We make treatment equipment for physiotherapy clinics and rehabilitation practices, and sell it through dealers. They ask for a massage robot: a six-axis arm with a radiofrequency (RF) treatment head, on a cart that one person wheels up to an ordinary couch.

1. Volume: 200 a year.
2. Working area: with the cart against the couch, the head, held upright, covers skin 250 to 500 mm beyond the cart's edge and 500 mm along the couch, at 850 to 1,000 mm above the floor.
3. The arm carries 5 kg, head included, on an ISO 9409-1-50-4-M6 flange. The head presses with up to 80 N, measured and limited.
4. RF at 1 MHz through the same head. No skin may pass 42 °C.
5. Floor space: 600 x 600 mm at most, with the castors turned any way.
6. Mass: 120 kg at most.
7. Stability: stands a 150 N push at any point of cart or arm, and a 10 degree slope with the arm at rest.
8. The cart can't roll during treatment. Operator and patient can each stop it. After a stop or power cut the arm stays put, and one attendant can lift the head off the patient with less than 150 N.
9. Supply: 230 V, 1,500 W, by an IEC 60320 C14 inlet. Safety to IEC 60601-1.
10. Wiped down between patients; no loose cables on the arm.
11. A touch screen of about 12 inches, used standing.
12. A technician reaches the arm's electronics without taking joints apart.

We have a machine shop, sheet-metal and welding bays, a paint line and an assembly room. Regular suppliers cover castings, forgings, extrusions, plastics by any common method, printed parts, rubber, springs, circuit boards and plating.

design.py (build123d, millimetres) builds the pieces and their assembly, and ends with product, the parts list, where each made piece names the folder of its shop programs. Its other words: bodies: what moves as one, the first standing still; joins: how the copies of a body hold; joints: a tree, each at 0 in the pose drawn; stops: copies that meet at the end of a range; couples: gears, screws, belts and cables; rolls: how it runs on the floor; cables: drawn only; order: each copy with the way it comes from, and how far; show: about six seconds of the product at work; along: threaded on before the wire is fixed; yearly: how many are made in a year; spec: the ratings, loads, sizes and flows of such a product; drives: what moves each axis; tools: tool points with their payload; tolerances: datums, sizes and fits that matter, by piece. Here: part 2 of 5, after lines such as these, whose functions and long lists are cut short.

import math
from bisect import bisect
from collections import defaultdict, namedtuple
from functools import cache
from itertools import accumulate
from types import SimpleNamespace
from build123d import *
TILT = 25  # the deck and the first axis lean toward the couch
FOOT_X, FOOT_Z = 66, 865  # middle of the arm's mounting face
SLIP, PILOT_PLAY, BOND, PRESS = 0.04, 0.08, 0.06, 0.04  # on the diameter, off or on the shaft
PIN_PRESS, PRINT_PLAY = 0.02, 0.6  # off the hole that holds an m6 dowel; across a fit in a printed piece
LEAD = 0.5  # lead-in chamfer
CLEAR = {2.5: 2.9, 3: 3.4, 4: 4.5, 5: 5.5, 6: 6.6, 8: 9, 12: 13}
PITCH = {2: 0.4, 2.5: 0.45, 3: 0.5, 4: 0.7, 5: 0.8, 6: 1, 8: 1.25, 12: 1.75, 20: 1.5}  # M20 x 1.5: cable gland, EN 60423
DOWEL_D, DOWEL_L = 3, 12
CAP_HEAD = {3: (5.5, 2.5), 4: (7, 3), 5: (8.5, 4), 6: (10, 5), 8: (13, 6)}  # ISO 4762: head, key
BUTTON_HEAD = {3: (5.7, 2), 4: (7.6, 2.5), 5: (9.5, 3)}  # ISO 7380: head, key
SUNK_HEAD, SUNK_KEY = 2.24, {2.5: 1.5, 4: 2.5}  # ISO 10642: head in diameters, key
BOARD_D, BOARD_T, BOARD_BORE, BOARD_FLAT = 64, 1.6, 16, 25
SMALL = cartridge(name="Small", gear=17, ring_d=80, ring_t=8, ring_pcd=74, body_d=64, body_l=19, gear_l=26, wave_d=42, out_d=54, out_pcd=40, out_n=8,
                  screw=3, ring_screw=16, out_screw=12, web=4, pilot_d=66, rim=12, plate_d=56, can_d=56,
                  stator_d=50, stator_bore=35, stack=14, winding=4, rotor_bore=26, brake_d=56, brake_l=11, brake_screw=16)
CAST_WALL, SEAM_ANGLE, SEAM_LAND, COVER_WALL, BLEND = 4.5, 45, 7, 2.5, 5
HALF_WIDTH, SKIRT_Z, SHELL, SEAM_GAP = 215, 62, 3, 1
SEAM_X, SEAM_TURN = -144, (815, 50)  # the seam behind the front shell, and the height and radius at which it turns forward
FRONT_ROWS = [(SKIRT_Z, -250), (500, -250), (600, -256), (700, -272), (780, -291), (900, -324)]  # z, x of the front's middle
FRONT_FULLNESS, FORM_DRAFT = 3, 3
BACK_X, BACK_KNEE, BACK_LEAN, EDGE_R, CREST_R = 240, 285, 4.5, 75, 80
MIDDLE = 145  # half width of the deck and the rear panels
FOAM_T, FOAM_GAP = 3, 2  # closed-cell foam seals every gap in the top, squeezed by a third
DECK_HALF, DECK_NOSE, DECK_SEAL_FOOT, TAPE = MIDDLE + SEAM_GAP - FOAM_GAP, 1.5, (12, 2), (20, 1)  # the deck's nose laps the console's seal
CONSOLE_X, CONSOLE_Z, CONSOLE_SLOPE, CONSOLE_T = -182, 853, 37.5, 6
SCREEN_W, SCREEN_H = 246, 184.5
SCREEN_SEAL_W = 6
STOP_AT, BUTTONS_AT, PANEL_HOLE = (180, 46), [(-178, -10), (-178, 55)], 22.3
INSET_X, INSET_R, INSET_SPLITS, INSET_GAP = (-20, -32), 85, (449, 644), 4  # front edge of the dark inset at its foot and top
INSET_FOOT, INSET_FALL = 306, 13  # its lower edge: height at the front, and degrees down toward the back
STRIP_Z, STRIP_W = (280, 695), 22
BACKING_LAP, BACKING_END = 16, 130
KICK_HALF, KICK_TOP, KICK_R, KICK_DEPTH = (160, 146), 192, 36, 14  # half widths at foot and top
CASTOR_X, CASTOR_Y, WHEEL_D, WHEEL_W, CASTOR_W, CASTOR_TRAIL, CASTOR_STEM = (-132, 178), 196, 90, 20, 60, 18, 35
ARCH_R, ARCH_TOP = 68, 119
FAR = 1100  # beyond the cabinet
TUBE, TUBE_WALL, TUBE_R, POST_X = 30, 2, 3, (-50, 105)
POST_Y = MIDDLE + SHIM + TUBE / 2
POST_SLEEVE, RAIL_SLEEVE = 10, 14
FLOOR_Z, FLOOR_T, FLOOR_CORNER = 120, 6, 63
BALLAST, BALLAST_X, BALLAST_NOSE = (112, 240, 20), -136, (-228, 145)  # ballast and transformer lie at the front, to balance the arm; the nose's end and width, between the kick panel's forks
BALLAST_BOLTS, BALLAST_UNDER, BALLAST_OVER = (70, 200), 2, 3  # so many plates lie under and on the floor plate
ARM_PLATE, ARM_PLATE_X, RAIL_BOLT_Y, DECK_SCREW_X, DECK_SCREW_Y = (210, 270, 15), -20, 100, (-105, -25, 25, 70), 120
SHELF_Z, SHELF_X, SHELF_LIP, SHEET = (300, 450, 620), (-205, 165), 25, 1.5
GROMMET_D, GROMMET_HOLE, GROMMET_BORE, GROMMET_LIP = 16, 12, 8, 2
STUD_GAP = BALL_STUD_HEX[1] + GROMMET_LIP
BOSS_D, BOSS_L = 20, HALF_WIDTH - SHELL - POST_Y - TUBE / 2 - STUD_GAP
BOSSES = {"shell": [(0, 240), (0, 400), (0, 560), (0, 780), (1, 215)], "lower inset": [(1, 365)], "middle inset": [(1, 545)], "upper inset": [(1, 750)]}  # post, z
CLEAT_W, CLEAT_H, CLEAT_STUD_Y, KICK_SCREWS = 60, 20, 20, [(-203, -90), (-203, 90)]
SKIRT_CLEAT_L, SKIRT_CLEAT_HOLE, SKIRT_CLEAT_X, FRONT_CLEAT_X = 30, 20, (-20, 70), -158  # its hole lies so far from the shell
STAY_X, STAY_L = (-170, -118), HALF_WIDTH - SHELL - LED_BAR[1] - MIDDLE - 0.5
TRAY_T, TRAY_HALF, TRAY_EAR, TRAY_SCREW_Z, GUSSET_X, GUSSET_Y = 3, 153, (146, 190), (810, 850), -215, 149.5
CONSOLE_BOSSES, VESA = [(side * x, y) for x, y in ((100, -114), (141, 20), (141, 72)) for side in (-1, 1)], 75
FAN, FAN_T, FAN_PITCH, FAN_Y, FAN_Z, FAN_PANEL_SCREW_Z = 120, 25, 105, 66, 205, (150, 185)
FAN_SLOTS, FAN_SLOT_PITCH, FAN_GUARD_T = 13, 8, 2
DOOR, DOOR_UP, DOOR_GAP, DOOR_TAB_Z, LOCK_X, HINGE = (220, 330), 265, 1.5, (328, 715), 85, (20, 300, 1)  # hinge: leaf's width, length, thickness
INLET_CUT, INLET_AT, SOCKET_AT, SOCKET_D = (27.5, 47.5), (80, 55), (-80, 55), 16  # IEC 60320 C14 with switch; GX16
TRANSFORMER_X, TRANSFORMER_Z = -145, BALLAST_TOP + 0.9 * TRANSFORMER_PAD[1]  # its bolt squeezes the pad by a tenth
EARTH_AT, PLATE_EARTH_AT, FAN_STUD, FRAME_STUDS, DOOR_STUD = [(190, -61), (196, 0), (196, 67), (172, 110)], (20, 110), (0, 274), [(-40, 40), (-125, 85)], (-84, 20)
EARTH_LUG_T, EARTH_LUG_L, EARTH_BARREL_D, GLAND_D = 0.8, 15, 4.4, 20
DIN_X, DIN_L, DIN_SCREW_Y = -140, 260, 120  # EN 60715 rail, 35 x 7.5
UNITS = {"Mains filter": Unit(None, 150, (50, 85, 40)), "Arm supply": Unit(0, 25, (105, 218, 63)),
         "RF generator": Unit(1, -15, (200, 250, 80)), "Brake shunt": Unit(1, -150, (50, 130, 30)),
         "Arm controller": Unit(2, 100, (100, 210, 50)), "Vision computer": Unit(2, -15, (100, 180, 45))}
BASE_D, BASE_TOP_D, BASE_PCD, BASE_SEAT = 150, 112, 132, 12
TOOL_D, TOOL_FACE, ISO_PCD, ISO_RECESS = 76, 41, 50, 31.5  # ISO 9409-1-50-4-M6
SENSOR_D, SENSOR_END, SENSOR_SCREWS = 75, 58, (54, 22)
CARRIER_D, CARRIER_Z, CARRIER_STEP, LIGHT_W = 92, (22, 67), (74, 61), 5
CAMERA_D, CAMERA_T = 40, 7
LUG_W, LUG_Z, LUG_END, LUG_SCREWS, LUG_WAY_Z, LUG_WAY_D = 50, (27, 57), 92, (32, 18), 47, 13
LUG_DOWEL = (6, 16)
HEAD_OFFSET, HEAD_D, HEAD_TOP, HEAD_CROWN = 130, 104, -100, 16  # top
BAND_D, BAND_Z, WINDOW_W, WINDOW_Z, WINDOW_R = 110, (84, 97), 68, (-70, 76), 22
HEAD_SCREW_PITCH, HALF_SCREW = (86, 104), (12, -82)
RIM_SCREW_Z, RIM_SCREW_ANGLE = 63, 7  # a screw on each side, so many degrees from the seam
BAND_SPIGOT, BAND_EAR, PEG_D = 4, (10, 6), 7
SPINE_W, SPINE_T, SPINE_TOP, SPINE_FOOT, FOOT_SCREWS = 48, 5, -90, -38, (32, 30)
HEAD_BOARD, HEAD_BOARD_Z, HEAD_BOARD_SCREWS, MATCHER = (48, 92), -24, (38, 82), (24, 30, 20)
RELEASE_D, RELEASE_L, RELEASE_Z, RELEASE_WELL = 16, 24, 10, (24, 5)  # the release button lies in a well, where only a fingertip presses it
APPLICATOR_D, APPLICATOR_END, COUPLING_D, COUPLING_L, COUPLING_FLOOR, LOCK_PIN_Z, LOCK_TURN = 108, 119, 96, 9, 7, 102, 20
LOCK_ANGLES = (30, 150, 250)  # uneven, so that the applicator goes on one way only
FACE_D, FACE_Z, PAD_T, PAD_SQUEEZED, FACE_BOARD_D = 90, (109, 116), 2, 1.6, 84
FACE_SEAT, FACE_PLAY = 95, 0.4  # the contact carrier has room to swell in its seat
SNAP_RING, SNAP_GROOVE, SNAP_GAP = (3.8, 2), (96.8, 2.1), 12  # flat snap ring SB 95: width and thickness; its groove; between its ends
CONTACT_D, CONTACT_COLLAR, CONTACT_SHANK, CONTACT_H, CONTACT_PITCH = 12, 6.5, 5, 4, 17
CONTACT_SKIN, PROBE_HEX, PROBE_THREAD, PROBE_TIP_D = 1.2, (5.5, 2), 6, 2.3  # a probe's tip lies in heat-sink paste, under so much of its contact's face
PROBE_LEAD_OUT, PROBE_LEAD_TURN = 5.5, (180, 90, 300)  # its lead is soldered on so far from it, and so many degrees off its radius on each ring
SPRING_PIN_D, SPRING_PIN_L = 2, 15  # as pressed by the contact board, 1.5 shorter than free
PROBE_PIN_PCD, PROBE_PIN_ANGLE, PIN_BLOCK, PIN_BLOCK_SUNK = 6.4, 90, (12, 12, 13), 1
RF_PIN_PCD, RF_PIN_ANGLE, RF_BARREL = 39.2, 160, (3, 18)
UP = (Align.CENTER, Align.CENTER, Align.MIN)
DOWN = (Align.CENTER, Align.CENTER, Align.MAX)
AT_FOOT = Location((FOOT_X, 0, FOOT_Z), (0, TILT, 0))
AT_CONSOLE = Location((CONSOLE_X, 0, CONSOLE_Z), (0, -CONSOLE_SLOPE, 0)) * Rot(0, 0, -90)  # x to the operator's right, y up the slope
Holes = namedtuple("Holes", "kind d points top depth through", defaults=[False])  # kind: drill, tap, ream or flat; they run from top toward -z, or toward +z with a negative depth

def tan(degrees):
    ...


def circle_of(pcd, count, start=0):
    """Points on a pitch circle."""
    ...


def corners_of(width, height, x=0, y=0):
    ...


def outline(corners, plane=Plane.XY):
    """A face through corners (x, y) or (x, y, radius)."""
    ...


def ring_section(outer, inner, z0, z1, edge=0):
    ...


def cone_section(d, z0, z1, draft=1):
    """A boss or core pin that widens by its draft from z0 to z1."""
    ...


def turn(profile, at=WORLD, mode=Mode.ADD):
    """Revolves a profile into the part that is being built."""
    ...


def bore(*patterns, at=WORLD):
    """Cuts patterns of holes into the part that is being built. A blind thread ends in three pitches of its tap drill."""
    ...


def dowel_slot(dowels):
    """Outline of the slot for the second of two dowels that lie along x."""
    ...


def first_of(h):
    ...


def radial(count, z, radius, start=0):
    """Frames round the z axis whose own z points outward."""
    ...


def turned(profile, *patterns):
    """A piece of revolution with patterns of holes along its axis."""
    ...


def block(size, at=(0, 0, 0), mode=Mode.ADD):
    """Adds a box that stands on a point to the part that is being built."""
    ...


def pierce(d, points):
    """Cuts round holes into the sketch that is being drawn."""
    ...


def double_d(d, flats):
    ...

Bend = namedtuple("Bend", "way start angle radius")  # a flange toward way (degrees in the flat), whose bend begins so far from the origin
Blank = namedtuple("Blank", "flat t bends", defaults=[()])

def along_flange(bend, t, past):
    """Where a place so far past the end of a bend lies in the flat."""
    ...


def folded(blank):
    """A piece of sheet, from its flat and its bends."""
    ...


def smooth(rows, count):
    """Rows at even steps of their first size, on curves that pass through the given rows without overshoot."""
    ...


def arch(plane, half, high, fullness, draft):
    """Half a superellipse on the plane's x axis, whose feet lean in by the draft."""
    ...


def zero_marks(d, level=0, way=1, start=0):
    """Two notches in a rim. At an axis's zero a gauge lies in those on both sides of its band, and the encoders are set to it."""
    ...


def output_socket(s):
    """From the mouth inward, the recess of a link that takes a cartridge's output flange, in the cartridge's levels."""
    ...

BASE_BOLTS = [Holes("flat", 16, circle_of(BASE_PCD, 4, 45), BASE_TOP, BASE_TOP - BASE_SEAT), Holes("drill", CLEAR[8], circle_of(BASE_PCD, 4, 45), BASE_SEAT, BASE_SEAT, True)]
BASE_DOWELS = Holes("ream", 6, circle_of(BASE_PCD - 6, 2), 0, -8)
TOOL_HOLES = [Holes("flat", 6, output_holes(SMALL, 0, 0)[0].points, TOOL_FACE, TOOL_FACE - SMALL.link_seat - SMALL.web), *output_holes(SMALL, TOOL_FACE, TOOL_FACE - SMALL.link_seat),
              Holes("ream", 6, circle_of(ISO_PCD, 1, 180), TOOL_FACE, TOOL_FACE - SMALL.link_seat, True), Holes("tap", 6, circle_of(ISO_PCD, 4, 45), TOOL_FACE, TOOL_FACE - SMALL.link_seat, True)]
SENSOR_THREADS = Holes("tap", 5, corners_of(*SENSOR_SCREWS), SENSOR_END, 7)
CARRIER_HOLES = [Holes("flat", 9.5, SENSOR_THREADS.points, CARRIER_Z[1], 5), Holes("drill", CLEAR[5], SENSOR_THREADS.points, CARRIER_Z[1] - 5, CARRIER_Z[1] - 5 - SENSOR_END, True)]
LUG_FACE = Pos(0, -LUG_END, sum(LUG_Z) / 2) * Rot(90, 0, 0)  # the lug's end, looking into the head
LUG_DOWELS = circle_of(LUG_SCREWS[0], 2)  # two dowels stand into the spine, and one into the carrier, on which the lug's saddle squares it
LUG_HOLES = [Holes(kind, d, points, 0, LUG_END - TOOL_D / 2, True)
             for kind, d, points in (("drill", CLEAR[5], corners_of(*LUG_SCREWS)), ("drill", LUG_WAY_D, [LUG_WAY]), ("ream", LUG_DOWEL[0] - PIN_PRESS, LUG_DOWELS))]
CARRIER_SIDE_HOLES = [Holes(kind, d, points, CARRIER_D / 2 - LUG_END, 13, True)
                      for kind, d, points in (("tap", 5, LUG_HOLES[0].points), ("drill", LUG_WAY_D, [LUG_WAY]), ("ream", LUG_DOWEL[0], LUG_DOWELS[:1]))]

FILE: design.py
CARRIER_MARKS = zero_marks(CARRIER_D, CARRIER_Z[0], -1)
SPINE_Y, LINER_L = HEAD_OFFSET - LUG_END, LUG_END + SPINE_T - TOOL_D / 2 - 0.5
AT_SPINE = Pos(0, SPINE_Y, 0) * Rot(90, 0, 0)
CONTACTS = [*circle_of(2 * CONTACT_PITCH, 6), *circle_of(4 * CONTACT_PITCH, 6), *circle_of(2 * math.sqrt(3) * CONTACT_PITCH, 6, 30)]
PROBE_LEADS = [(x + dx, y + dy) for k, (x, y) in enumerate(CONTACTS) for dx, dy in circle_of(2 * PROBE_LEAD_OUT, 1, math.degrees(math.atan2(y, x)) + PROBE_LEAD_TURN[k // 6])]  # on the contact board
PROBE_PINS, RF_PINS = sorted(circle_of(PROBE_PIN_PCD, 3, PROBE_PIN_ANGLE)), circle_of(RF_PIN_PCD, 2, RF_PIN_ANGLE)
PROBE_POLES = "+3V3F GNDF FACE"  # from -x to +x, at the spring pins and in the head board's socket alike
PIN_BLOCK_Z, PIN_TIPS = BAND_Z[0] + COUPLING_FLOOR - PIN_BLOCK_SUNK, FACE_Z[0] - BOARD_T
LOCK_PINS = [radial(1, LOCK_PIN_Z, APPLICATOR_D / 2, angle)[0] for angle in LOCK_ANGLES]
LOCK_PIN_HOLE = Holes("ream", DOWEL_D - PIN_PRESS, [(0, 0)], 0, 8, True)
LOCK_SCREW, LOCK_SCREW_HOLE = radial(1, LOCK_PIN_Z, APPLICATOR_D / 2, 90)[0], Holes("tap", 4, [(0, 0)], 0, 8, True)
AT_SPLIT, HEAD_SCREWS = Rot(90, 0, 0), corners_of(*HEAD_SCREW_PITCH)  # where the two shells meet, looking out through the outer one
FACE_KEY, FACE_KEY_HOLE = radial(1, sum(FACE_Z) / 2, APPLICATOR_D / 2, 270)[0], Holes("drill", 3.2, [(0, 0)], (FACE_SEAT - FACE_PLAY - APPLICATOR_D) / 2, 3)  # a dowel clocks the carrier
AT_RELEASE = AT_SPLIT * Pos(0, RELEASE_Z, HEAD_D / 2 - RELEASE_WELL[1])
HALF_SCREWS = [(side * HALF_SCREW[0], HALF_SCREW[1]) for side in (1, -1)]
RIM_SCREWS = [radial(1, RIM_SCREW_Z, HEAD_D / 2, angle)[0] for angle in (-RIM_SCREW_ANGLE, 180 + RIM_SCREW_ANGLE)]
RIM_SCREW_HOLE = Holes("drill", CLEAR[3], [(0, 0)], 0, COVER_WALL + 0.5, True)
FOOT_POINTS = corners_of(*FOOT_SCREWS)


def tool_flange_profile():
    *socket, (way, _) = output_socket(SMALL)
    return [*socket, (way, TOOL_FACE - 5), (ISO_RECESS, TOOL_FACE - 5), (ISO_RECESS, TOOL_FACE, 0.3), (TOOL_D, TOOL_FACE, LEAD), (TOOL_D, SMALL.link_face, LEAD)]


def make_tool_flange():  # ISO 9409-1-50-4-M6
    return turned(tool_flange_profile(), *TOOL_HOLES)


def light_ring_profile():
    return ring_section(CARRIER_D, TOOL_D + 4.1, SMALL.link_face, SMALL.link_face + LIGHT_W, LEAD)


def make_light_ring():
    return turned(light_ring_profile())


def force_sensor():
    with BuildPart() as part:
        turn([(16, TOOL_FACE - 3), (ISO_RECESS - SLIP, TOOL_FACE - 3, LEAD), (ISO_RECESS - SLIP, TOOL_FACE), (SENSOR_D - SLIP, TOOL_FACE), (SENSOR_D - SLIP, SENSOR_END, LEAD), (16, SENSOR_END)])
        bore(Holes("drill", CLEAR[6], TOOL_HOLES[-1].points, SENSOR_END, 20), Holes("flat", 10.5, TOOL_HOLES[-1].points, SENSOR_END, 8), SENSOR_THREADS)
        block((LUG_WAY_D, SENSOR_D / 2, 14), (0, -SENSOR_D / 4, TOOL_FACE - 3), Mode.SUBTRACT)  # cable way
        turn([(0, -6), (6 - SLIP / 2, -6, LEAD), (6 - SLIP / 2, 0), (0, 0)], Pos(-ISO_PCD / 2, 0, TOOL_FACE))  # its locating pin
    return part.part


def depth_camera():
    return turned(ring_section(CAMERA_D - 0.1, 0, SENSOR_END, SENSOR_END + CAMERA_T, LEAD), Holes("flat", 7, [(-11, 0), (0, 0), (11, 0)], SENSOR_END + CAMERA_T, 1))


def head_carrier_profile():
    (top, end), (step_d, step), roof = CARRIER_Z, CARRIER_STEP, SENSOR_END + CAMERA_T
    return [(TOOL_D + 3, top, LEAD), (CARRIER_D, top, LEAD), (CARRIER_D, step, 1), (step_d, step), (step_d, end, LEAD), (CAMERA_D - 4, end, LEAD), (CAMERA_D - 4, roof), (CAMERA_D, roof),
            (CAMERA_D, SENSOR_END, LEAD), (SENSOR_D, SENSOR_END), (SENSOR_D, SENSOR_END - 2, LEAD), (TOOL_D + 3, SENSOR_END - 2)]


def make_head_carrier():
    with BuildPart() as part:
        turn(head_carrier_profile())
        bore(*CARRIER_HOLES, CARRIER_MARKS)
        bore(*CARRIER_SIDE_HOLES, at=LUG_FACE)
    return part.part


def lug_outline():
    with BuildSketch() as lug:
        Rectangle(LUG_W, LUG_END, align=(Align.CENTER, Align.MAX))
        pierce(CARRIER_D, [(0, 0)])
    return lug.sketch


def make_head_lug():
    with BuildPart() as part:
        extrude(lug_outline().moved(Pos(0, 0, LUG_Z[0])), LUG_Z[1] - LUG_Z[0])
        bore(*LUG_HOLES, at=LUG_FACE)
    return part.part


def head_spine_blank():
    bend = Bend(90, BAND_Z[0] - 2 * SPINE_T - 1, 90, SPINE_T + 1)
    end = along_flange(bend, SPINE_T, SPINE_Y - 2 * SPINE_T - 1 - SPINE_FOOT)
    with BuildSketch() as flat:
        with Locations((0, (SPINE_TOP + end) / 2)):
            RectangleRounded(SPINE_W, end - SPINE_TOP, 5)
        pierce(CLEAR[5], corners_of(*LUG_SCREWS, 0, sum(LUG_Z) / 2))
        pierce(LUG_WAY_D + 0.3, [(0, LUG_WAY_Z)])
    return Blank(flat.sketch, SPINE_T, [bend])


SPINE_DOWELS = Holes("ream", LUG_DOWEL[0], [(x, sum(LUG_Z) / 2) for x, _ in LUG_DOWELS], SPINE_T, SPINE_T, True)
SPINE_HOLES = [Holes("tap", 3, corners_of(*HEAD_BOARD_SCREWS, 0, HEAD_BOARD_Z), SPINE_T, SPINE_T, True), Holes("drill", CLEAR[3], HALF_SCREWS, SPINE_T, SPINE_T, True),
               first_of(SPINE_DOWELS)]
SPINE_FOOT_HOLES = [Holes(kind, d, points, BAND_Z[0], SPINE_T, True) for kind, d, points in (("tap", 4, FOOT_POINTS), ("drill", 10, [(0, 0)]), ("drill", PEG_D, RF_PINS))]


def make_head_spine():
    with BuildPart() as part:
        add(folded(head_spine_blank()))
        bore(*SPINE_HOLES)
        extrude(dowel_slot(SPINE_DOWELS), SPINE_T, mode=Mode.SUBTRACT)
        bore(*SPINE_FOOT_HOLES, at=AT_SPINE.inverse())
    return part.part


def head_body(wall=0, end=BAND_Z[0] - 0.2):
    """The head's can with its slightly domed top; with a wall, the room inside it."""
    return turned([(0, HEAD_TOP + wall), (HEAD_D - 2 * wall, HEAD_TOP + wall + 3, wall - HEAD_CROWN), (HEAD_D - 2 * wall, end), (0, end)])


def head_window(grow):
    return outline([(*c, WINDOW_R + grow) for c in corners_of(WINDOW_W + 2 * grow, WINDOW_Z[1] - WINDOW_Z[0] + 2 * grow, 0, sum(WINDOW_Z) / 2)], Plane.XZ)


def make_inner_head_shell():
    bosses = [AT_SPLIT * Pos(x, y, -0.1) for x, y in HEAD_SCREWS] + [AT_SPINE * Pos(x, y, 0) for x, y in HALF_SCREWS]
    with BuildPart() as room:
        add(head_body(COVER_WALL))
        for at in bosses:
            turn(cone_section(5.6, 0, -HEAD_D / 2, 0.6), at, Mode.SUBTRACT)
    with BuildPart() as part:
        add(head_body())
        add(room.part, mode=Mode.SUBTRACT)
        split(bisect_by=Plane.ZX.offset(0.1))
        extrude(head_window(0), HEAD_D, dir=(0, 1, 0), mode=Mode.SUBTRACT)
        for at in bosses:
            turn(cone_section(2.2, -9, 0, 0.6), at, Mode.SUBTRACT)
    return part.part


def outer_head_moulding():
    wells = [AT_SPLIT * Pos(x, y, 0) for x, y in HEAD_SCREWS]
    with BuildPart() as room:
        add(head_body(COVER_WALL))
        for at in wells:
            turn(cone_section(9, 0, HEAD_D / 2), at, Mode.SUBTRACT)
        turn(cone_section(RELEASE_WELL[0] + 4, -COVER_WALL, RELEASE_WELL[1], 3), AT_RELEASE, Mode.SUBTRACT)
    with BuildPart() as part:
        add(head_body())
        add(room.part, mode=Mode.SUBTRACT)
        split(bisect_by=Plane.XZ.offset(0.1))
        for at in wells:
            turn(cone_section(6, COVER_WALL, HEAD_D / 2), at, Mode.SUBTRACT)
        bore(Holes("drill", CLEAR[3], HEAD_SCREWS, COVER_WALL, COVER_WALL), at=AT_SPLIT)
        turn(cone_section(RELEASE_WELL[0], 0, RELEASE_WELL[1] + 1, 3), AT_RELEASE, Mode.SUBTRACT)
        bore(Holes("drill", RELEASE_D + 0.2, [(0, 0)], 0, COVER_WALL), at=AT_RELEASE)
    return part.part


def make_outer_head_shell():
    with BuildPart() as part:
        add(outer_head_moulding())
        for seat in RIM_SCREWS:
            bore(RIM_SCREW_HOLE, at=seat)
    return part.part


def make_head_panel():
    inner = HEAD_D - 2 * COVER_WALL - 0.2
    with BuildPart() as lip:
        turn(ring_section(inner, inner - 3, HEAD_TOP, BAND_Z[0]))
        extrude(head_window(3), HEAD_D, dir=(0, 1, 0), mode=Mode.INTERSECT)
    with BuildPart() as part:
        turn(ring_section(HEAD_D, inner - 1, HEAD_TOP, BAND_Z[0]))
        extrude(head_window(-0.3), HEAD_D, dir=(0, 1, 0), mode=Mode.INTERSECT)
        add(lip.part)
        block((LUG_W + 0.6, HEAD_D, LUG_Z[1] - LUG_Z[0] + 0.6), (0, HEAD_D / 2, LUG_Z[0] - 0.3), Mode.SUBTRACT)
    return part.part


def band_crown():
    """A spigot inside the rim of the head's shells, with an ear for each of the rim's screws."""
    inside, (width, thick), top = HEAD_D - 2 * COVER_WALL, BAND_EAR, BAND_Z[0]
    with BuildPart() as part:
        for seat in RIM_SCREWS:
            with BuildSketch(Plane(seat)), Locations((-width, 0)):
                SlotCenterToCenter(2 * width, width)
            extrude(amount=-HEAD_D / 4)
        turn(ring_section(inside, inside - 2 * thick, 0, top), mode=Mode.INTERSECT)
        turn([(inside - PRINT_PLAY, top), (inside - PRINT_PLAY, top - BAND_SPIGOT, 1), (inside - thick, top - BAND_SPIGOT), (inside - thick, top)])
        for seat in RIM_SCREWS:
            bore(Holes("drill", 2.2, [(0, 0)], 0, HEAD_D / 4), at=seat)
    return part.part


def make_coupling_band():
    """The head's dark band. Two hollow pegs locate it on the spine; its lower spigot has the grooves of the applicator's twist lock and a pocket for its lock screw."""
    (top, end), spigot, root = BAND_Z, COUPLING_D - PRINT_PLAY, APPLICATOR_D / 2 - LOCK_PIN_HOLE.depth - 0.5
    floor, groove, peg, way = top + COUPLING_FLOOR, DOWEL_D + PRINT_PLAY, PEG_D - PRINT_PLAY / 2, RF_BARREL[0] + PRINT_PLAY / 3
    with BuildPart() as part:
        turn([(10, top), (BAND_D, top, 1), (BAND_D, end, 1), (spigot, end), (spigot, end + COUPLING_L, 1), (spigot - 9, end + COUPLING_L), (spigot - 9, floor), (10, floor)])
        add(band_crown())
        for x, y in RF_PINS:
            turn(ring_section(peg, 0, top - SPINE_T - 1, PIN_BLOCK_Z + PIN_BLOCK[2], LEAD), Pos(x, y, 0))
        bore(Holes("drill", way, RF_PINS, PIN_TIPS, PIN_TIPS), Holes("drill", CLEAR[4], FOOT_POINTS, floor, COUPLING_FLOOR))
        block([size + PRINT_PLAY / 2 for size in PIN_BLOCK], (0, 0, PIN_BLOCK_Z), Mode.SUBTRACT)
        bore(LOCK_SCREW_HOLE._replace(kind="flat", d=LOCK_SCREW_HOLE.d + PRINT_PLAY), at=LOCK_SCREW)
        for angle in LOCK_ANGLES:
            revolve(outline(corners_of(4, groove, root + 2, LOCK_PIN_Z), Plane.XZ).moved(Rot(0, 0, angle - 2.2)), Axis.Z, LOCK_TURN + 2.2, mode=Mode.SUBTRACT)
            with Locations(Rot(0, 0, angle + LOCK_TURN) * Pos(root + 2, 0, LOCK_PIN_Z - groove / 2)):
                Box(4.2, DOWEL_D + 1, COUPLING_L, align=UP, mode=Mode.SUBTRACT)
    return part.part


SNAP_GROOVE_Z = (FACE_Z[0] - SNAP_RING[1], FACE_Z[0] - SNAP_RING[1] + SNAP_GROOVE[1])


def applicator_ring_profile():
    """Its lip squeezes the pad's rim by a fifth, so that the face is closed and wipes clean. A snap ring behind the carrier bears that and the massage's load."""
    top, lip, (root, _), (z0, z1) = BAND_Z[1], FACE_Z[1] + PAD_SQUEEZED, SNAP_GROOVE, SNAP_GROOVE_Z
    return [(COUPLING_D, top, LEAD), (APPLICATOR_D, top, LEAD), (APPLICATOR_D, APPLICATOR_END, -2), (FACE_D, APPLICATOR_END, -1), (FACE_D, lip), (FACE_SEAT, lip),
            (FACE_SEAT, z1), (root, z1), (root, z0), (FACE_SEAT, z0), (FACE_SEAT, z0 - 1), (COUPLING_D, z0 - 2)]


def make_applicator_ring():
    with BuildPart() as part:
        turn(applicator_ring_profile())
        for seat in (*LOCK_PINS, FACE_KEY):
            bore(LOCK_PIN_HOLE, at=seat)
        bore(LOCK_SCREW_HOLE, at=LOCK_SCREW)
    return part.part


CONTACT_HOLES = Holes("drill", CONTACT_SHANK, CONTACTS, FACE_Z[1], FACE_Z[1] - FACE_Z[0], True)
CONTACT_THREAD = Holes("tap", 3, [(0, 0)], FACE_Z[0], -5.5)
CONTACT_WELL = Holes("drill", 3 - PITCH[3], [(0, 0)], FACE_Z[0], FACE_Z[0] - FACE_Z[1] - CONTACT_H + CONTACT_SKIN)


def contact_carrier_profile():
    return ring_section(FACE_SEAT - FACE_PLAY, 0, *FACE_Z, 0.3)


def make_contact_carrier():
    with BuildPart() as part:
        turn(contact_carrier_profile())
        bore(CONTACT_HOLES)
        bore(FACE_KEY_HOLE, at=FACE_KEY)
    return part.part


def rf_contact_profile():
    """Its collar seats on the carrier, and its head squeezes the pad by a fifth, which keeps the gel out."""
    (z0, z1), shank = FACE_Z, CONTACT_SHANK - 0.1
    return [(0, z0), (shank, z0, 0.3), (shank, z1), (CONTACT_COLLAR, z1), (CONTACT_COLLAR, z1 + PAD_SQUEEZED), (CONTACT_D, z1 + PAD_SQUEEZED), (CONTACT_D, z1 + CONTACT_H, -1.5), (0, z1 + CONTACT_H)]


def make_rf_contact():
    return turned(rf_contact_profile(), CONTACT_THREAD, CONTACT_WELL)


def massage_pad_blank():
    with BuildSketch() as flat:
        Circle(FACE_SEAT / 2 - 0.5)
        pierce(CONTACT_COLLAR - 0.5, CONTACT_HOLES.points)  # stretched over the collars
    return Blank(flat.sketch, PAD_T)


def make_massage_pad():
    return folded(massage_pad_blank())


def contact_board_outline():
    with BuildSketch() as board:
        Circle(FACE_BOARD_D / 2)
        pierce(3.2, CONTACTS)
    return board.sketch


def make_contact_board():
    with BuildPart() as part:
        extrude(contact_board_outline(), BOARD_T)
    return part.part


def head_board_outline():
    with BuildSketch() as board:
        RectangleRounded(*HEAD_BOARD, 3)
        pierce(3.2, corners_of(*HEAD_BOARD_SCREWS))
    return board.sketch


def make_head_board():
    with BuildPart() as part:
        extrude(head_board_outline(), BOARD_T)
    return part.part


def skin_probe():
    """It screws its contact to the board, and its thermistor lies in the contact's head."""
    tip = CONTACT_WELL.depth - BOARD_T + 0.2
    with BuildPart() as part:
        turn([(0, tip), (PROBE_TIP_D, tip, 0.3), (PROBE_TIP_D, -PROBE_THREAD), (3, 0.35 - PROBE_THREAD), (3, 0), (0, 0)])
        hexagon(PROBE_HEX[0], 0, PROBE_HEX[1])
    return part.part


def snap_ring():
    (width, t), d = SNAP_RING, SNAP_GROOVE[0]
    with BuildPart() as part:
        turn(ring_section(d, d - 2 * width, 0, t))
        block((d / 2, SNAP_GAP, t), (d / 2, 0, 0), Mode.SUBTRACT)
    return part.part


def release_button():
    return turned([(0, -RELEASE_L), (14, -RELEASE_L), (14, -14), (RELEASE_D, -14), (RELEASE_D, 0), (18, 0), (18, 1.5, LEAD), (12.6, 1.5), (12.6, 0.5), (12, 0.5), (12, 1.5, 0.3), (0, 1.5)])


def spring_contact_block():
    with BuildPart() as part:
        block(PIN_BLOCK, (0, 0, PIN_BLOCK_Z))
        bore(Holes("flat", 10, [(0, 0)], PIN_BLOCK_Z, -8))  # room for the pins' solder tails
        bore(Holes("drill", SPRING_PIN_D, PROBE_PINS, PIN_TIPS, SPRING_PIN_L))
    return part.part


def rf_spring_contact():
    (d, length), mouth = RF_BARREL, PIN_BLOCK_Z + PIN_BLOCK[2]
    return turned([(0, mouth - length), (d, mouth - length), (d, mouth), (d + 1, mouth), (d + 1, mouth + 0.5), (SPRING_PIN_D, mouth + 0.5), (SPRING_PIN_D, PIN_TIPS, -0.6), (0, PIN_TIPS)])


# ---- Cabinet skin
def deck_z(x, under=0):
    """Height at x of the plane that lies so far under the deck's top."""
    return FOOT_Z + (SHELL - under) / math.cos(math.radians(TILT)) - (x - FOOT_X) * tan(TILT)


CREST_Z = (deck_z(BACK_X) - BACK_KNEE * tan(BACK_LEAN) * tan(TILT)) / (1 - tan(BACK_LEAN) * tan(TILT))  # where deck and back would meet
CREST_X = BACK_X - (CREST_Z - BACK_KNEE) * tan(BACK_LEAN)


@cache
def rear_body(wall=0):
    """The cabinet behind the front seam: flat sides that roll over into deck and back."""
    start = SEAM_X - 60
    side = outline([(start, 0), (BACK_X, 0), (BACK_X, BACK_KNEE, 2 * EDGE_R), (CREST_X, CREST_Z, CREST_R), (start, deck_z(start))], Plane.XZ).face()
    with BuildPart() as body:
        extrude(Face(side.outer_wire().offset_2d(-wall)) if wall else side, HALF_WIDTH - wall, both=True)
        rims = [e for face in body.faces().filter_by(Axis.Y) for e in face.edges() if e.center().Z > SKIRT_Z and e.center().X > SEAM_X]
        fillet(rims, EDGE_R - wall)
    return body.part


@cache
def front_body(wall=0):
    """The cabinet ahead of the front seam, which flares out under the console."""
    wires = []
    for z, x in smooth([(0, FRONT_ROWS[0][1]), *FRONT_ROWS[1:]], 19):
        bow = arch(Plane((SEAM_X, 0, z), (0, 1, 0), (0, 0, 1)), HALF_WIDTH - wall, SEAM_X - x - wall, FRONT_FULLNESS, FORM_DRAFT)
        wires.append(Wire([bow, Edge.make_line(bow @ 1, bow @ 0)]))
    return Solid.make_loft(wires)


def console_z(x):
    return CONSOLE_Z + (x - CONSOLE_X) * tan(CONSOLE_SLOPE)


def seam_region(gap):
    """Seen from the side, what lies ahead of the front seam."""
    x, (z, radius) = SEAM_X + gap, SEAM_TURN
    return outline([(-FAR, 0), (x, 0), (x, z + radius * tan(22.5) + gap / 2, radius + gap), (x - 200, z + radius * tan(22.5) + gap / 2 + 200), (-FAR, FAR)])


def inset_region(gap):
    """Seen from the side, the dark inset."""
    foot = INSET_FOOT - gap * tan(45 - INSET_FALL / 2)
    return outline([(FAR, foot - (FAR - INSET_X[0] + gap) * tan(INSET_FALL)), (FAR, FAR), (INSET_X[1] - gap, FAR), (INSET_X[0] - gap, foot, INSET_R + gap)])

def skirt_region(above=0):
    """Seen from the side, what lies between the lower edge with its wheel arches and the console."""
    with BuildSketch() as region:
        add(outline([(-400, SKIRT_Z), (400, SKIRT_Z), (400, console_z(400) + above), (-400, console_z(-400) + above)]))
        with Locations([(x, ARCH_TOP - ARCH_R) for x in CASTOR_X]):
            Circle(ARCH_R, mode=Mode.SUBTRACT)
    return region.sketch


def strip_region(gap=0, start=SEAM_X + SEAM_GAP / 2):
    """The light strip with its pointed ends, from x = start backward."""
    x, (z0, z1) = SEAM_X + STRIP_W + gap, (STRIP_Z[0] - 1.5 * gap, STRIP_Z[1] + 1.5 * gap)
    return outline([(start, z0 + start - SEAM_X), (x, z0 + x - SEAM_X, 10), (x, z1 - x + SEAM_X, 10), (start, z1 - start + SEAM_X)])


def side_shell_region():
    with BuildSketch() as region:
        add(skirt_region())
        for other in (seam_region(SEAM_GAP / 2), inset_region(SEAM_GAP), strip_region(0.3, SEAM_X - 5)):
            add(other, mode=Mode.SUBTRACT)
    return region.sketch


def inset_panel_region(k):
    levels = (0, *INSET_SPLITS, FAR)
    with BuildSketch() as region:
        add(inset_region(0))
        with Locations((0, levels[k] + INSET_GAP / 2)):
            Rectangle(800, levels[k + 1] - levels[k] - INSET_GAP, align=(Align.CENTER, Align.MIN), mode=Mode.INTERSECT)
    return region.sketch


def side_panel(region, side, under=0, t=SHELL):
    """The part of one side's formed skin, or of a layer under it, that lies in a region; side is -1 on the operator's right."""
    edge = MIDDLE + (DECK_SEAL_FOOT[0] / 2 if under else SEAM_GAP)
    with BuildPart() as part:
        add(rear_body(under))
        add(rear_body(under + t), mode=Mode.SUBTRACT)
        extrude(Plane.XZ.offset(-side * edge) * region, HALF_WIDTH, dir=(0, side, 0), mode=Mode.INTERSECT)
    return part.part


def make_right_shell():
    return side_panel(side_shell_region(), -1)


def make_left_shell():
    return side_panel(side_shell_region(), 1)


def make_right_lower_inset():
    return side_panel(inset_panel_region(0), -1)


def make_right_middle_inset():
    return side_panel(inset_panel_region(1), -1)


def make_right_upper_inset():
    return side_panel(inset_panel_region(2), -1)


def make_left_lower_inset():
    return side_panel(inset_panel_region(0), 1)


def make_left_middle_inset():
    return side_panel(inset_panel_region(1), 1)


def make_left_upper_inset():
    return side_panel(inset_panel_region(2), 1)


def inset_backing_blank():
    """Bonded behind the side shell's edge, it carries the three dark panels and closes the gaps between them."""
    with BuildSketch() as flat:
        add(inset_region(INSET_GAP + BACKING_LAP))
        add(inset_region(-BACKING_LAP), mode=Mode.SUBTRACT)
        with Locations([(INSET_X[0], z) for z in INSET_SPLITS]):
            Rectangle(FAR, 2 * BACKING_LAP, align=(Align.MIN, Align.CENTER))
        add(outline([(SEAM_X, 0), (BACKING_END, 0), *((x, deck_z(x, EDGE_R + 2)) for x in (BACKING_END, SEAM_X))]), mode=Mode.INTERSECT)
        pierce(BOSS_D + 4, [(POST_X[k], z) for k, z in BOSSES["shell"]])
    return Blank(flat.sketch, SHELL)


def make_inset_backing():
    return folded(inset_backing_blank())


def seam_tape(side):
    """It closes the seam between shell and inset from behind, from the backing up to the deck's seal."""
    with BuildSketch() as region:
        add(inset_region((SEAM_GAP + TAPE[0]) / 2))
        add(inset_region((SEAM_GAP - TAPE[0]) / 2), mode=Mode.SUBTRACT)
        add(outline([*((x, deck_z(x, EDGE_R + 2)) for x in (SEAM_X, BACKING_END)), (BACKING_END, FAR), (SEAM_X, FAR)]), mode=Mode.INTERSECT)
    return side_panel(region.sketch, side, SHELL, TAPE[1])


def kick_region(grow=0, x=SEAM_X, foot=SKIRT_Z - 20):
    """Seen from the front, the opening for the kick panel."""
    low, high = (half + grow for half in KICK_HALF)
    return outline([(-low, foot), (low, foot), (high, KICK_TOP + grow, KICK_R + grow), (-high, KICK_TOP + grow, KICK_R + grow)], Plane.YZ.offset(x))


def front_shell_region():
    with BuildSketch() as region:
        add(skirt_region())
        add(seam_region(-SEAM_GAP / 2), mode=Mode.INTERSECT)
    return region.sketch


def make_front_shell():
    with BuildPart() as part:
        add(front_body())
        add(front_body(SHELL), mode=Mode.SUBTRACT)
        extrude(Plane.XZ * front_shell_region(), FAR, both=True, mode=Mode.INTERSECT)
        extrude(kick_region(), FAR, dir=(-1, 0, 0), mode=Mode.SUBTRACT)
    return part.part


def kick_body(wall=0):
    """The front with the foot recess sunk into it; with a wall, the room behind."""
    nose = FRONT_ROWS[0][1] + wall
    with BuildPart() as dish:
        loft([kick_region(0.7 * wall - 6, nose - 2, SKIRT_Z - 25), kick_region(0.7 * wall - 20, nose + 42, SKIRT_Z - 25)])
        add(front_body().moved(Pos(KICK_DEPTH + wall, 0, 0)), mode=Mode.SUBTRACT)
    with BuildPart() as body:
        add(front_body().moved(Pos(wall, 0, 0)))
        add(dish.part, mode=Mode.SUBTRACT)
    return body.part


def make_kick_panel():
    """The dark foot recess: a rim that is flush with the front, round a sunken face."""
    nose, top = FRONT_ROWS[0][1], FLOOR_Z + FLOOR_T
    with BuildPart() as part:
        loft([kick_region(0, nose + 60), kick_region(-1.2, nose - 5)])
        add(kick_body(COVER_WALL), mode=Mode.SUBTRACT)
        for x, y in KICK_SCREWS:  # forks on the floor plate
            loft([outline(corners_of(width, t, y, top + COVER_WALL / 2), Plane.YZ.offset(at)) for at, width, t in ((nose, 26, COVER_WALL + 0.8), (x + 7, 16, COVER_WALL - 0.3))])
            extrude(outline([(x + 8, y - 3), (x + 8, y + 3), (x - 4, y + 2.7, 2), (x - 4, y - 2.7, 2)]), KICK_TOP, mode=Mode.SUBTRACT)
        add(kick_body(), mode=Mode.INTERSECT)
        split(bisect_by=Plane.XY.offset(SKIRT_Z))
    return part.part


def light_strip_blank():
    return Blank(strip_region(), SHELL)


def make_light_strip():
    return folded(light_strip_blank())


def console_outline(gap):
    """What lies so far inside the shells, in the console's plane; the side shells reach forward to where the seam meets it."""
    z, radius = SEAM_TURN
    seam_end = SEAM_X - (console_z(SEAM_X) - z - radius * tan(22.5)) / (1 + tan(CONSOLE_SLOPE))
    plane, rear = Plane(AT_CONSOLE), split(rear_body(SHELL + gap), Plane.YZ.offset(seam_end + max(gap, 0)))
    halves = [plane.to_local_coords(section(body, plane)) for body in (front_body(SHELL + gap), rear)]
    with BuildSketch() as flat:
        add(halves)
    return flat.sketch


def console_seal():
    """A strip round the upper half of the console's edge, which the shells and the deck's nose squeeze."""
    outer, inner = (console_outline(gap).moved(Pos(0, 0, CONSOLE_T - FOAM_T)) for gap in (FOAM_GAP - FOAM_T, FOAM_GAP))
    with BuildPart() as part:
        extrude(outer, FOAM_T, dir=(0, 0, 1))
        extrude(inner, FOAM_T, dir=(0, 0, 1), mode=Mode.SUBTRACT)
    return part.part


def screen_seal():
    with BuildPart() as part:
        block((SCREEN_W + 1 + 2 * SCREEN_SEAL_W, SCREEN_H + 1 + 2 * SCREEN_SEAL_W, FOAM_T))
        block((SCREEN_W + 1, SCREEN_H + 1, FOAM_T), mode=Mode.SUBTRACT)
    return part.part


def console_blank():
    rim = console_outline(FOAM_GAP)
    with BuildSketch() as flat:
        add(rim)
        Rectangle(SCREEN_W + 0.6, SCREEN_H + 0.6, mode=Mode.SUBTRACT)
        pierce(PANEL_HOLE, [STOP_AT, *BUTTONS_AT])
    return Blank(flat.sketch, CONSOLE_T)


def make_console():
    return folded(console_blank())


def local(frame, *point):
    """A point of the cabinet in another frame."""
    return (frame.inverse() * Pos(*point)).position


CREST_ANGLE = 90 - TILT - BACK_LEAN
CREST_SETBACK, DECK_TAIL = CREST_R * tan(CREST_ANGLE / 2), 10
RIDGE_X = (deck_z(0) - console_z(0)) / (tan(TILT) + tan(CONSOLE_SLOPE))  # where deck and console meet
DECK_RIDGE, DECK_CREST = local(AT_FOOT, RIDGE_X, 0, deck_z(RIDGE_X)).X, local(AT_FOOT, CREST_X, 0, CREST_Z).X
DECK_POINTS = [(x, side * DECK_SCREW_Y) for x in DECK_SCREW_X for side in (-1, 1)]


def deck_flat(start, end):
    """The deck parts at the arm's base, so that it comes off with the arm in place."""
    with BuildSketch() as flat:
        with Locations(((start + end) / 2, 0)):
            Rectangle(end - start, 2 * DECK_HALF)
        pierce(BASE_D + 2 * FOAM_GAP, [(0, 0)])
        pierce(CLEAR[4], DECK_POINTS)
    return flat.sketch


def front_deck_blank():
    return Blank(deck_flat(DECK_RIDGE - DECK_NOSE, -FOAM_GAP / 2), SHELL)


def rear_deck_blank():
    bend = Bend(0, DECK_CREST - CREST_SETBACK, -CREST_ANGLE, CREST_R - SHELL)
    return Blank(deck_flat(FOAM_GAP / 2, along_flange(bend, SHELL, DECK_TAIL)), SHELL, [bend])


def make_front_deck():
    return folded(front_deck_blank())


def make_rear_deck():
    return folded(rear_deck_blank())


AT_TAIL = Pos(DECK_CREST, 0, SHELL) * Rot(0, CREST_ANGLE, 0) * Pos(CREST_SETBACK + DECK_TAIL, 0, -SHELL)  # the deck's rear edge, in the frame of the arm's foot
DECK_SEAL_Y = DECK_HALF + FOAM_GAP / 2


def deck_gasket_blank():
    """Stuck on the arm plate, it fills the gaps round the arm's base and between the deck's halves."""
    with BuildSketch() as flat:
        Circle((BASE_D + FOAM_GAP + FOAM_T) / 2)
        Rectangle(FOAM_T, 2 * DECK_SEAL_Y - FOAM_T)
        pierce(BASE_D + FOAM_GAP - FOAM_T, [(0, 0)])
    return Blank(flat.sketch, SHELL)


def make_deck_gasket():
    return folded(deck_gasket_blank())


def deck_seal():
    """A T section: its web fills the gap between deck and side, and its foot laps under both."""
    (width, t), start = DECK_SEAL_FOOT, DECK_RIDGE - DECK_NOSE / 2
    half = [(width / 2, -t), (width / 2, 0), (FOAM_T / 2, 0), (FOAM_T / 2, SHELL - 0.5)]
    with BuildPart() as part:
        with BuildLine() as path:
            FilletPolyline((start, 0, SHELL), (DECK_CREST, 0, SHELL), (AT_TAIL * Pos(FOAM_GAP, 0, SHELL)).position, radius=CREST_R)
        sweep(outline([*half, *((-y, z) for y, z in reversed(half))], Plane.YZ.offset(start)), path.line)
        block((2 * FOAM_T, width, t), (start, 0, -t), Mode.SUBTRACT)  # the foot is cut back to the console's seal
    return part.part


BOSS_THREAD = Holes("tap", 5, [(0, 0)], 0, 15)


def boss_profile(length):
    return ring_section(BOSS_D, 0, -length, 0, LEAD)


def make_shell_boss():
    return turned(boss_profile(BOSS_L), BOSS_THREAD)


def make_shell_stay():
    """It stands out from a shelf's lip, and stops a shell's edge from being pushed in at the front seam."""
    return turned(boss_profile(STAY_L), BOSS_THREAD)


LIP_HOLE = 15  # below a shelf's top
CLEAT_SEATS = [Pos(SHELF_X[0] - STUD_GAP, 0, z - LIP_HOLE) * Rot(0, 90, 0) for z in SHELF_Z[1:]]
CLEAT_HOLES = BOSS_THREAD._replace(points=[(0, CLEAT_STUD_Y), (0, -CLEAT_STUD_Y)])


def cleat_end(seat):
    """The inside of the front shell where a cleat meets it."""
    spot, normal = min(front_body(SHELL).find_intersection_points(Axis(seat.position, (1, 0, 0))), key=lambda hit: hit[0].X)
    return Plane(spot + (0.1, 0, 0), z_dir=normal)


def cleat(seat):
    """It is bonded into the front shell, and its two ball studs snap into a shelf's lip."""
    with BuildPart() as part:
        with Locations(seat):
            Box(CLEAT_H, CLEAT_W, 60, align=DOWN)
        split(bisect_by=cleat_end(seat), keep=Keep.BOTTOM)
        bore(CLEAT_HOLES, at=seat)
    return part.part


def make_lower_cleat():
    return cleat(CLEAT_SEATS[0])


def make_upper_cleat():
    return cleat(CLEAT_SEATS[1])


SKIRT_CLEAT_WAY = Holes("drill", CLEAR[5], [(0, 0)], CLEAT_H, CLEAT_H, True)


def make_skirt_cleat():
    """It is bonded into a shell and screwed to the floor plate, so that the shell comes off only with a tool."""
    with BuildPart() as part:
        block((SKIRT_CLEAT_L, CLEAT_H, CLEAT_H), (SKIRT_CLEAT_HOLE - SKIRT_CLEAT_L / 2, 0, 0))
        bore(SKIRT_CLEAT_WAY)
    return part.part


def side_cleat_places(side):
    """Under the floor plate."""
    return [Pos(x, side * (HALF_WIDTH - SHELL - SKIRT_CLEAT_HOLE), FLOOR_Z - CLEAT_H) * Rot(0, 0, 90 * side) for x in SKIRT_CLEAT_X]


@cache
def front_cleat_place(side):
    """On the floor plate, square to the inside of the front shell."""
    rays = [Axis((FRONT_CLEAT_X + way * CLEAT_H / 2, 0, FLOOR_Z + FLOOR_T), (0, side, 0)) for way in (-1, 1)]
    a, b = (max((spot for spot, _ in front_body(SHELL).find_intersection_points(ray)), key=lambda p: side * p.Y) for ray in rays)
    return Pos((a + b) / 2) * Rot(0, 0, 90 * side + math.degrees(math.atan2(b.Y - a.Y, b.X - a.X))) * Pos(-SKIRT_CLEAT_HOLE, 0, 0)


# ---- Frame, shelves and rear panels
CASTORS = [(x, side * CASTOR_Y) for x in CASTOR_X for side in (-1, 1)]
BALLAST_POINTS = corners_of(*BALLAST_BOLTS, BALLAST_X)
POST_TOP = [deck_z(x, SHELL + ARM_PLATE[2] + TUBE) for x in POST_X]
RAIL_X = [local(AT_FOOT, x, 0, z).X for x, z in zip(POST_X, POST_TOP)]
AT_BACK = Location(Plane((BACK_X, 0, 0), (0, -1, 0), (-1, 0, 0)))  # a rear panel's outer face: y up, z inward
AT_DOOR_FRAME = AT_BACK * Pos(0, BACK_KNEE, 0) * Rot(BACK_LEAN, 0, 0)
AT_DOOR = AT_DOOR_FRAME * Pos(0, DOOR_UP, 0)
AT_TRAY = AT_CONSOLE * Pos(0, 0, -CONSOLE_T - BOSS_L - TRAY_T)


def unit_screws(name, x=0):
    length, width, _ = UNITS[name].size
    return corners_of(length - 20, width - 30, x)


def floor_threads():
    cleats = [tuple(at.position)[:2] for side in (-1, 1) for at in (front_cleat_place(side), *side_cleat_places(side))]
    return [Holes("tap", d, points, FLOOR_T, FLOOR_T, True) for d, points in ((5, KICK_SCREWS + cleats), (4, EARTH_AT))]


def floor_plate_blank():
    half = HALF_WIDTH - 7
    side = [(-210, 150, 20), (-192, half - 14, 20), (-155, half, 20), (BACK_X - 7, half, FLOOR_CORNER)]
    with BuildSketch() as flat:
        add(outline([*((x, -y, r) for x, y, r in side), *reversed(side)]))
        pierce(CLEAR[12], CASTORS)
        pierce(CLEAR[8], BALLAST_POINTS)
        pierce(CLEAR[4], unit_screws("Mains filter", UNITS["Mains filter"].x))
        pierce(10, [(x, side * POST_Y) for x in POST_X for side in (-1, 1)])  # vents for the posts
        with Locations([(BACK_X - 7, side * (MIDDLE - SHEET / 2)) for side in (-1, 1)]):
            SlotOverall(18, FLOOR_T, mode=Mode.SUBTRACT)  # for the fan panel's flanges
    return Blank(flat.sketch, FLOOR_T)


def make_floor_plate():
    with BuildPart() as part:
        add(folded(floor_plate_blank()))
        bore(*floor_threads())
    return part.part


def ballast_plate_blank():
    (length, width, t), (nose, nose_w) = BALLAST, BALLAST_NOSE
    side = [(nose, nose_w / 2), (BALLAST_X - length / 2, nose_w / 2), (BALLAST_X - length / 2, width / 2), (BALLAST_X + length / 2, width / 2)]
    return Blank(outline([*((x, -y, t / 2) for x, y in side), *((x, y, t / 2) for x, y in reversed(side))]), t)


BALLAST_HOLES = [Holes("drill", CLEAR[8], BALLAST_POINTS, BALLAST[2], BALLAST[2], True), Holes("tap", 8, [(TRANSFORMER_X, 0)], BALLAST[2], BALLAST[2], True)]


def make_ballast_plate():
    with BuildPart() as part:
        add(folded(ballast_plate_blank()))
        bore(*BALLAST_HOLES)
    return part.part


def tube_section():
    with BuildSketch() as tube:
        RectangleRounded(TUBE, TUBE, TUBE_R)
        RectangleRounded(TUBE - 2 * TUBE_WALL, TUBE - 2 * TUBE_WALL, TUBE_R - TUBE_WALL, mode=Mode.SUBTRACT)
    return tube.sketch


def post_sleeves(k):
    """The sleeves that are welded through a post, so that no screw holds in its thin wall or crushes it: kind, holes and their face."""
    threads = [z - LIP_HOLE for z in SHELF_Z] + ([*FAN_PANEL_SCREW_Z, *DOOR_TAB_Z] if k else [])
    rows = [([(0, z) for z in threads], Rot(90, 0, 0))] + ([] if k else [([(z, 0) for z in TRAY_SCREW_Z], Rot(0, -90, 0))])
    return [("Tapped sleeve", Holes("drill", POST_SLEEVE + 0.1, points, TUBE / 2, TUBE, True), face) for points, face in rows]


def post_holes(k):
    """Holes and their face. Those for the grommets pass both walls, so that one post serves either side."""
    grommets = Holes("drill", GROMMET_HOLE, [(0, z) for spots in BOSSES.values() for post, z in spots if post == k], TUBE / 2, TUBE, True)
    return [*(row[1:] for row in post_sleeves(k)), (grommets, Rot(90, 0, 0))]


def post(k):
    with BuildPart() as part:
        extrude(tube_section().moved(Pos(0, 0, FLOOR_Z + FLOOR_T)), FAR)
        split(bisect_by=Plane(Location((0, 0, POST_TOP[k]), (0, TILT, 0))), keep=Keep.BOTTOM)
        for holes, face in post_holes(k):
            bore(holes, at=face)
    return part.part


def make_front_post():
    return post(0)


def make_rear_post():
    return post(1)


RAIL_HOLES = Holes("drill", RAIL_SLEEVE + 0.1, [(0, -RAIL_BOLT_Y), (0, RAIL_BOLT_Y)], TUBE / 2, TUBE, True)


def make_top_rail():
    with BuildPart() as part:
        extrude(Plane.XZ * tube_section(), POST_Y + TUBE / 2, both=True)
        bore(RAIL_HOLES)
    return part.part


ARM_PLATE_HOLES = [Holes("tap", 8, [*BASE_BOLTS[1].points, *((x, y) for x in RAIL_X for _, y in RAIL_HOLES.points)], ARM_PLATE[2], ARM_PLATE[2], True),
                   Holes("tap", 4, DECK_POINTS, ARM_PLATE[2], 9), Holes("ream", BASE_DOWELS.d - PIN_PRESS, BASE_DOWELS.points, ARM_PLATE[2], ARM_PLATE[2], True),
                   Holes("tap", GLAND_D, [(0, 0)], ARM_PLATE[2], ARM_PLATE[2], True), Holes("tap", 4, [PLATE_EARTH_AT], 0, -8)]


def arm_plate_blank():
    with BuildSketch() as flat:
        with Locations((ARM_PLATE_X, 0)):
            RectangleRounded(*ARM_PLATE[:2], 15)
    return Blank(flat.sketch, ARM_PLATE[2])


def make_arm_plate():
    with BuildPart() as part:
        add(folded(arm_plate_blank()))
        bore(*ARM_PLATE_HOLES)
    return part.part


def shelf_blank():
    """One shelf carries the holes of all three levels."""
    (front, back), knee = SHELF_X, 2 * SHEET
    sides, nose = [Bend(way, MIDDLE - knee, -90, SHEET) for way in (90, 270)], Bend(180, -front - knee, -90, SHEET)
    with BuildSketch() as flat:
        with Locations(((front + knee + 2 + back) / 2, 0)):
            RectangleRounded(back - front - knee - 2, 2 * along_flange(sides[0], SHEET, SHELF_LIP - knee), 3)
        RectangleRounded(along_flange(nose, SHEET, SHELF_LIP - knee), 2 * MIDDLE - 20, 3, align=(Align.MAX, Align.CENTER))
        pierce(CLEAR[5], [(x, side * along_flange(sides[0], SHEET, LIP_HOLE - knee)) for x in POST_X + STAY_X for side in (1, -1)])
        pierce(GROMMET_HOLE, [(-along_flange(nose, SHEET, LIP_HOLE - knee), side * CLEAT_STUD_Y) for side in (1, -1)])
        pierce(CLEAR[4], [p for name, u in UNITS.items() if u.shelf is not None for p in unit_screws(name, u.x)] + [(DIN_X, side * DIN_SCREW_Y) for side in (1, -1)])
    return Blank(flat.sketch, SHEET, [*sides, nose])


def make_shelf():
    return folded(shelf_blank())


def console_tray_blank():
    """It lies under the screen, and hangs on the front posts by two ears."""
    slope, (inner, outer) = math.radians(CONSOLE_SLOPE), TRAY_EAR
    pivot = (AT_TRAY * Pos(0, 0, -TRAY_T)).position
    bend = Bend(90, (POST_X[0] - TUBE / 2 - 2 * TRAY_T - pivot.X) / math.cos(slope), -90 - CONSOLE_SLOPE, TRAY_T)
    holes = [along_flange(bend, TRAY_T, pivot.Z + bend.start * math.sin(slope) - z) for z in TRAY_SCREW_Z]
    side = [(TRAY_HALF, CONSOLE_BOSSES[0][1] - 10, 40), (TRAY_HALF, bend.start - 45, 5), (outer, bend.start - 25, 5), (outer, max(holes) + 12, 5), (inner, max(holes) + 12, 5), (inner, bend.start - 12, 5)]
    with BuildSketch() as flat:
        add(outline([*side, *((-x, y, r) for x, y, r in reversed(side))]))
        pierce(CLEAR[5], CONSOLE_BOSSES + [(side * POST_Y, y) for y in holes for side in (1, -1)])
        pierce(CLEAR[4], corners_of(VESA, VESA))
        pierce(50, [(0, 0)])
    return Blank(flat.sketch, TRAY_T, [bend])


def make_console_tray():
    return folded(console_tray_blank())


def tray_gusset_blank():
    """Welded between the tray and each ear, it bears an operator who leans on the console."""
    ear, drop = POST_X[0] - TUBE / 2 - TRAY_T, (CONSOLE_T + BOSS_L + TRAY_T) / math.cos(math.radians(CONSOLE_SLOPE))
    corners = [(x, console_z(x) - drop - below) for x, below in ((ear, 14), (ear - 10, 0), (GUSSET_X, 0), (GUSSET_X, 6))]
    return Blank(outline([*corners, (ear, TRAY_SCREW_Z[0] - 6)]), TRAY_T)


def make_tray_gusset():
    return folded(tray_gusset_blank())


REAR_BENDS = [Bend(way, MIDDLE - 2 * SHEET, 90, SHEET) for way in (0, 180)]
REAR_FLAT = 2 * along_flange(REAR_BENDS[0], SHEET, 9)  # with both return flanges


def rear_tabs(frame, levels):
    """Draws a pair of tabs that reach the rear posts, with a screw hole at each level."""
    spots = [local(frame, POST_X[1], 0, z) for z in levels]
    reach, y, height = along_flange(REAR_BENDS[0], SHEET, spots[0].Z - 2 * SHEET), (spots[0].Y + spots[-1].Y) / 2, spots[-1].Y - spots[0].Y + 36
    with Locations((0, y)):
        RectangleRounded(2 * reach + 24, height, 4)
    pierce(CLEAR[5], [(side * reach, p.Y) for p in spots for side in (1, -1)])


def fan_panel_blank():
    with BuildSketch() as flat:
        with Locations((0, SKIRT_Z)):
            Rectangle(REAR_FLAT, BACK_KNEE - SEAM_GAP / 2 - SKIRT_Z, align=(Align.CENTER, Align.MIN))
        rear_tabs(AT_BACK, FAN_PANEL_SCREW_Z)
        for x in (-FAN_Y, FAN_Y):
            pierce(CLEAR[4], corners_of(FAN_PITCH, FAN_PITCH, x, FAN_Z))
            for y in (FAN_SLOT_PITCH * (k - FAN_SLOTS // 2) for k in range(FAN_SLOTS)):
                with Locations((x, FAN_Z + y)):
                    SlotOverall(round(2 * math.sqrt((FAN / 2 - 4) ** 2 - y * y)), 4.5, mode=Mode.SUBTRACT)
    return Blank(flat.sketch, SHEET, REAR_BENDS)


def make_fan_panel():
    return folded(fan_panel_blank())


HINGE_AXIS, HINGE_SCREWS = (-(DOOR[0] + DOOR_GAP) / 2, 0, -2.5), [(-12, y) for y in range(-135, 136, 90)]


def door_frame_blank():
    top = local(AT_DOOR_FRAME, CREST_X, 0, CREST_Z).Y - CREST_SETBACK - DECK_TAIL - FOAM_GAP
    with BuildSketch() as flat:
        with Locations((0, SEAM_GAP / 2)):
            Rectangle(REAR_FLAT, top - SEAM_GAP / 2, align=(Align.CENTER, Align.MIN))
        for z in DOOR_TAB_Z:
            rear_tabs(AT_DOOR_FRAME, [z])
        with Locations((0, DOOR_UP)):
            RectangleRounded(DOOR[0] + 2 * DOOR_GAP, DOOR[1] + 2 * DOOR_GAP, 8 + DOOR_GAP, mode=Mode.SUBTRACT)
        with Locations(INLET_AT):
            Rectangle(*INLET_CUT, mode=Mode.SUBTRACT)
        pierce(SOCKET_D + 0.2, [SOCKET_AT])
        pierce(2.3, [(HINGE_AXIS[0] + x, DOOR_UP + y) for x, y in HINGE_SCREWS])
    return Blank(flat.sketch, SHEET, REAR_BENDS)


def make_door_frame():
    return folded(door_frame_blank())


def door_blank():
    with BuildSketch() as flat:
        RectangleRounded(*DOOR, 8)
        with Locations((0, DOOR[1] / 4 + 10)), GridLocations(85, 10, 2, 10):
            SlotOverall(72, 4.5, mode=Mode.SUBTRACT)
        with Locations((LOCK_X, 0)):
            add(double_d(19.2, 16.2), mode=Mode.SUBTRACT)
    return Blank(flat.sketch, SHEET)


def make_door():
    return folded(door_blank())


def door_stop_blank():
    with BuildSketch() as flat:
        RectangleRounded(26, 120, 3)
    return Blank(flat.sketch, SHEET)


def make_door_stop():
    return folded(door_stop_blank())


# ---- Standard parts and bought units
def hexagon(across_flats, z0, z1, mode=Mode.ADD):
    extrude(outline(circle_of(across_flats / math.cos(math.pi / 6), 6), Plane.XY.offset(z0)), z1 - z0, dir=(0, 0, 1), mode=mode)


def screw(name):
    """An ISO 4762 cap screw, ISO 7380 button head screw or pan head tapping screw, by its name."""
    standard, size = name.split()
    d, length = (float(v) for v in size.lstrip("M").split("x"))
    head, key = {"ISO4762": CAP_HEAD, "ISO7380": BUTTON_HEAD}.get(standard, {d: (1.9 * d, 0.7 * d)})[d]
    high = {"ISO4762": d, "ISO7380": 0.55 * d}.get(standard, 0.8 * d)
    crown = [(head, high, 0.1 * d)] if standard == "ISO4762" else [(head, 0.2 * high), (0.85 * head, 0.55 * high), (0.5 * head, high)]
    with BuildPart() as part:
        turn([(0, -length), (d, -length, 0.12 * d), (d, 0), (head, 0), *crown, (0, high)])
        hexagon(key, 0.45 * high, high, Mode.SUBTRACT)
    return part.part


def countersunk_screw(d, length):  # ISO 10642
    with BuildPart() as part:
        turn([(0, -length), (d, -length, 0.12 * d), (d, (1 - SUNK_HEAD) / 2 * d), (SUNK_HEAD * d, 0), (0, 0)])
        hexagon(SUNK_KEY[d], -0.4 * d, 0, Mode.SUBTRACT)
    return part.part
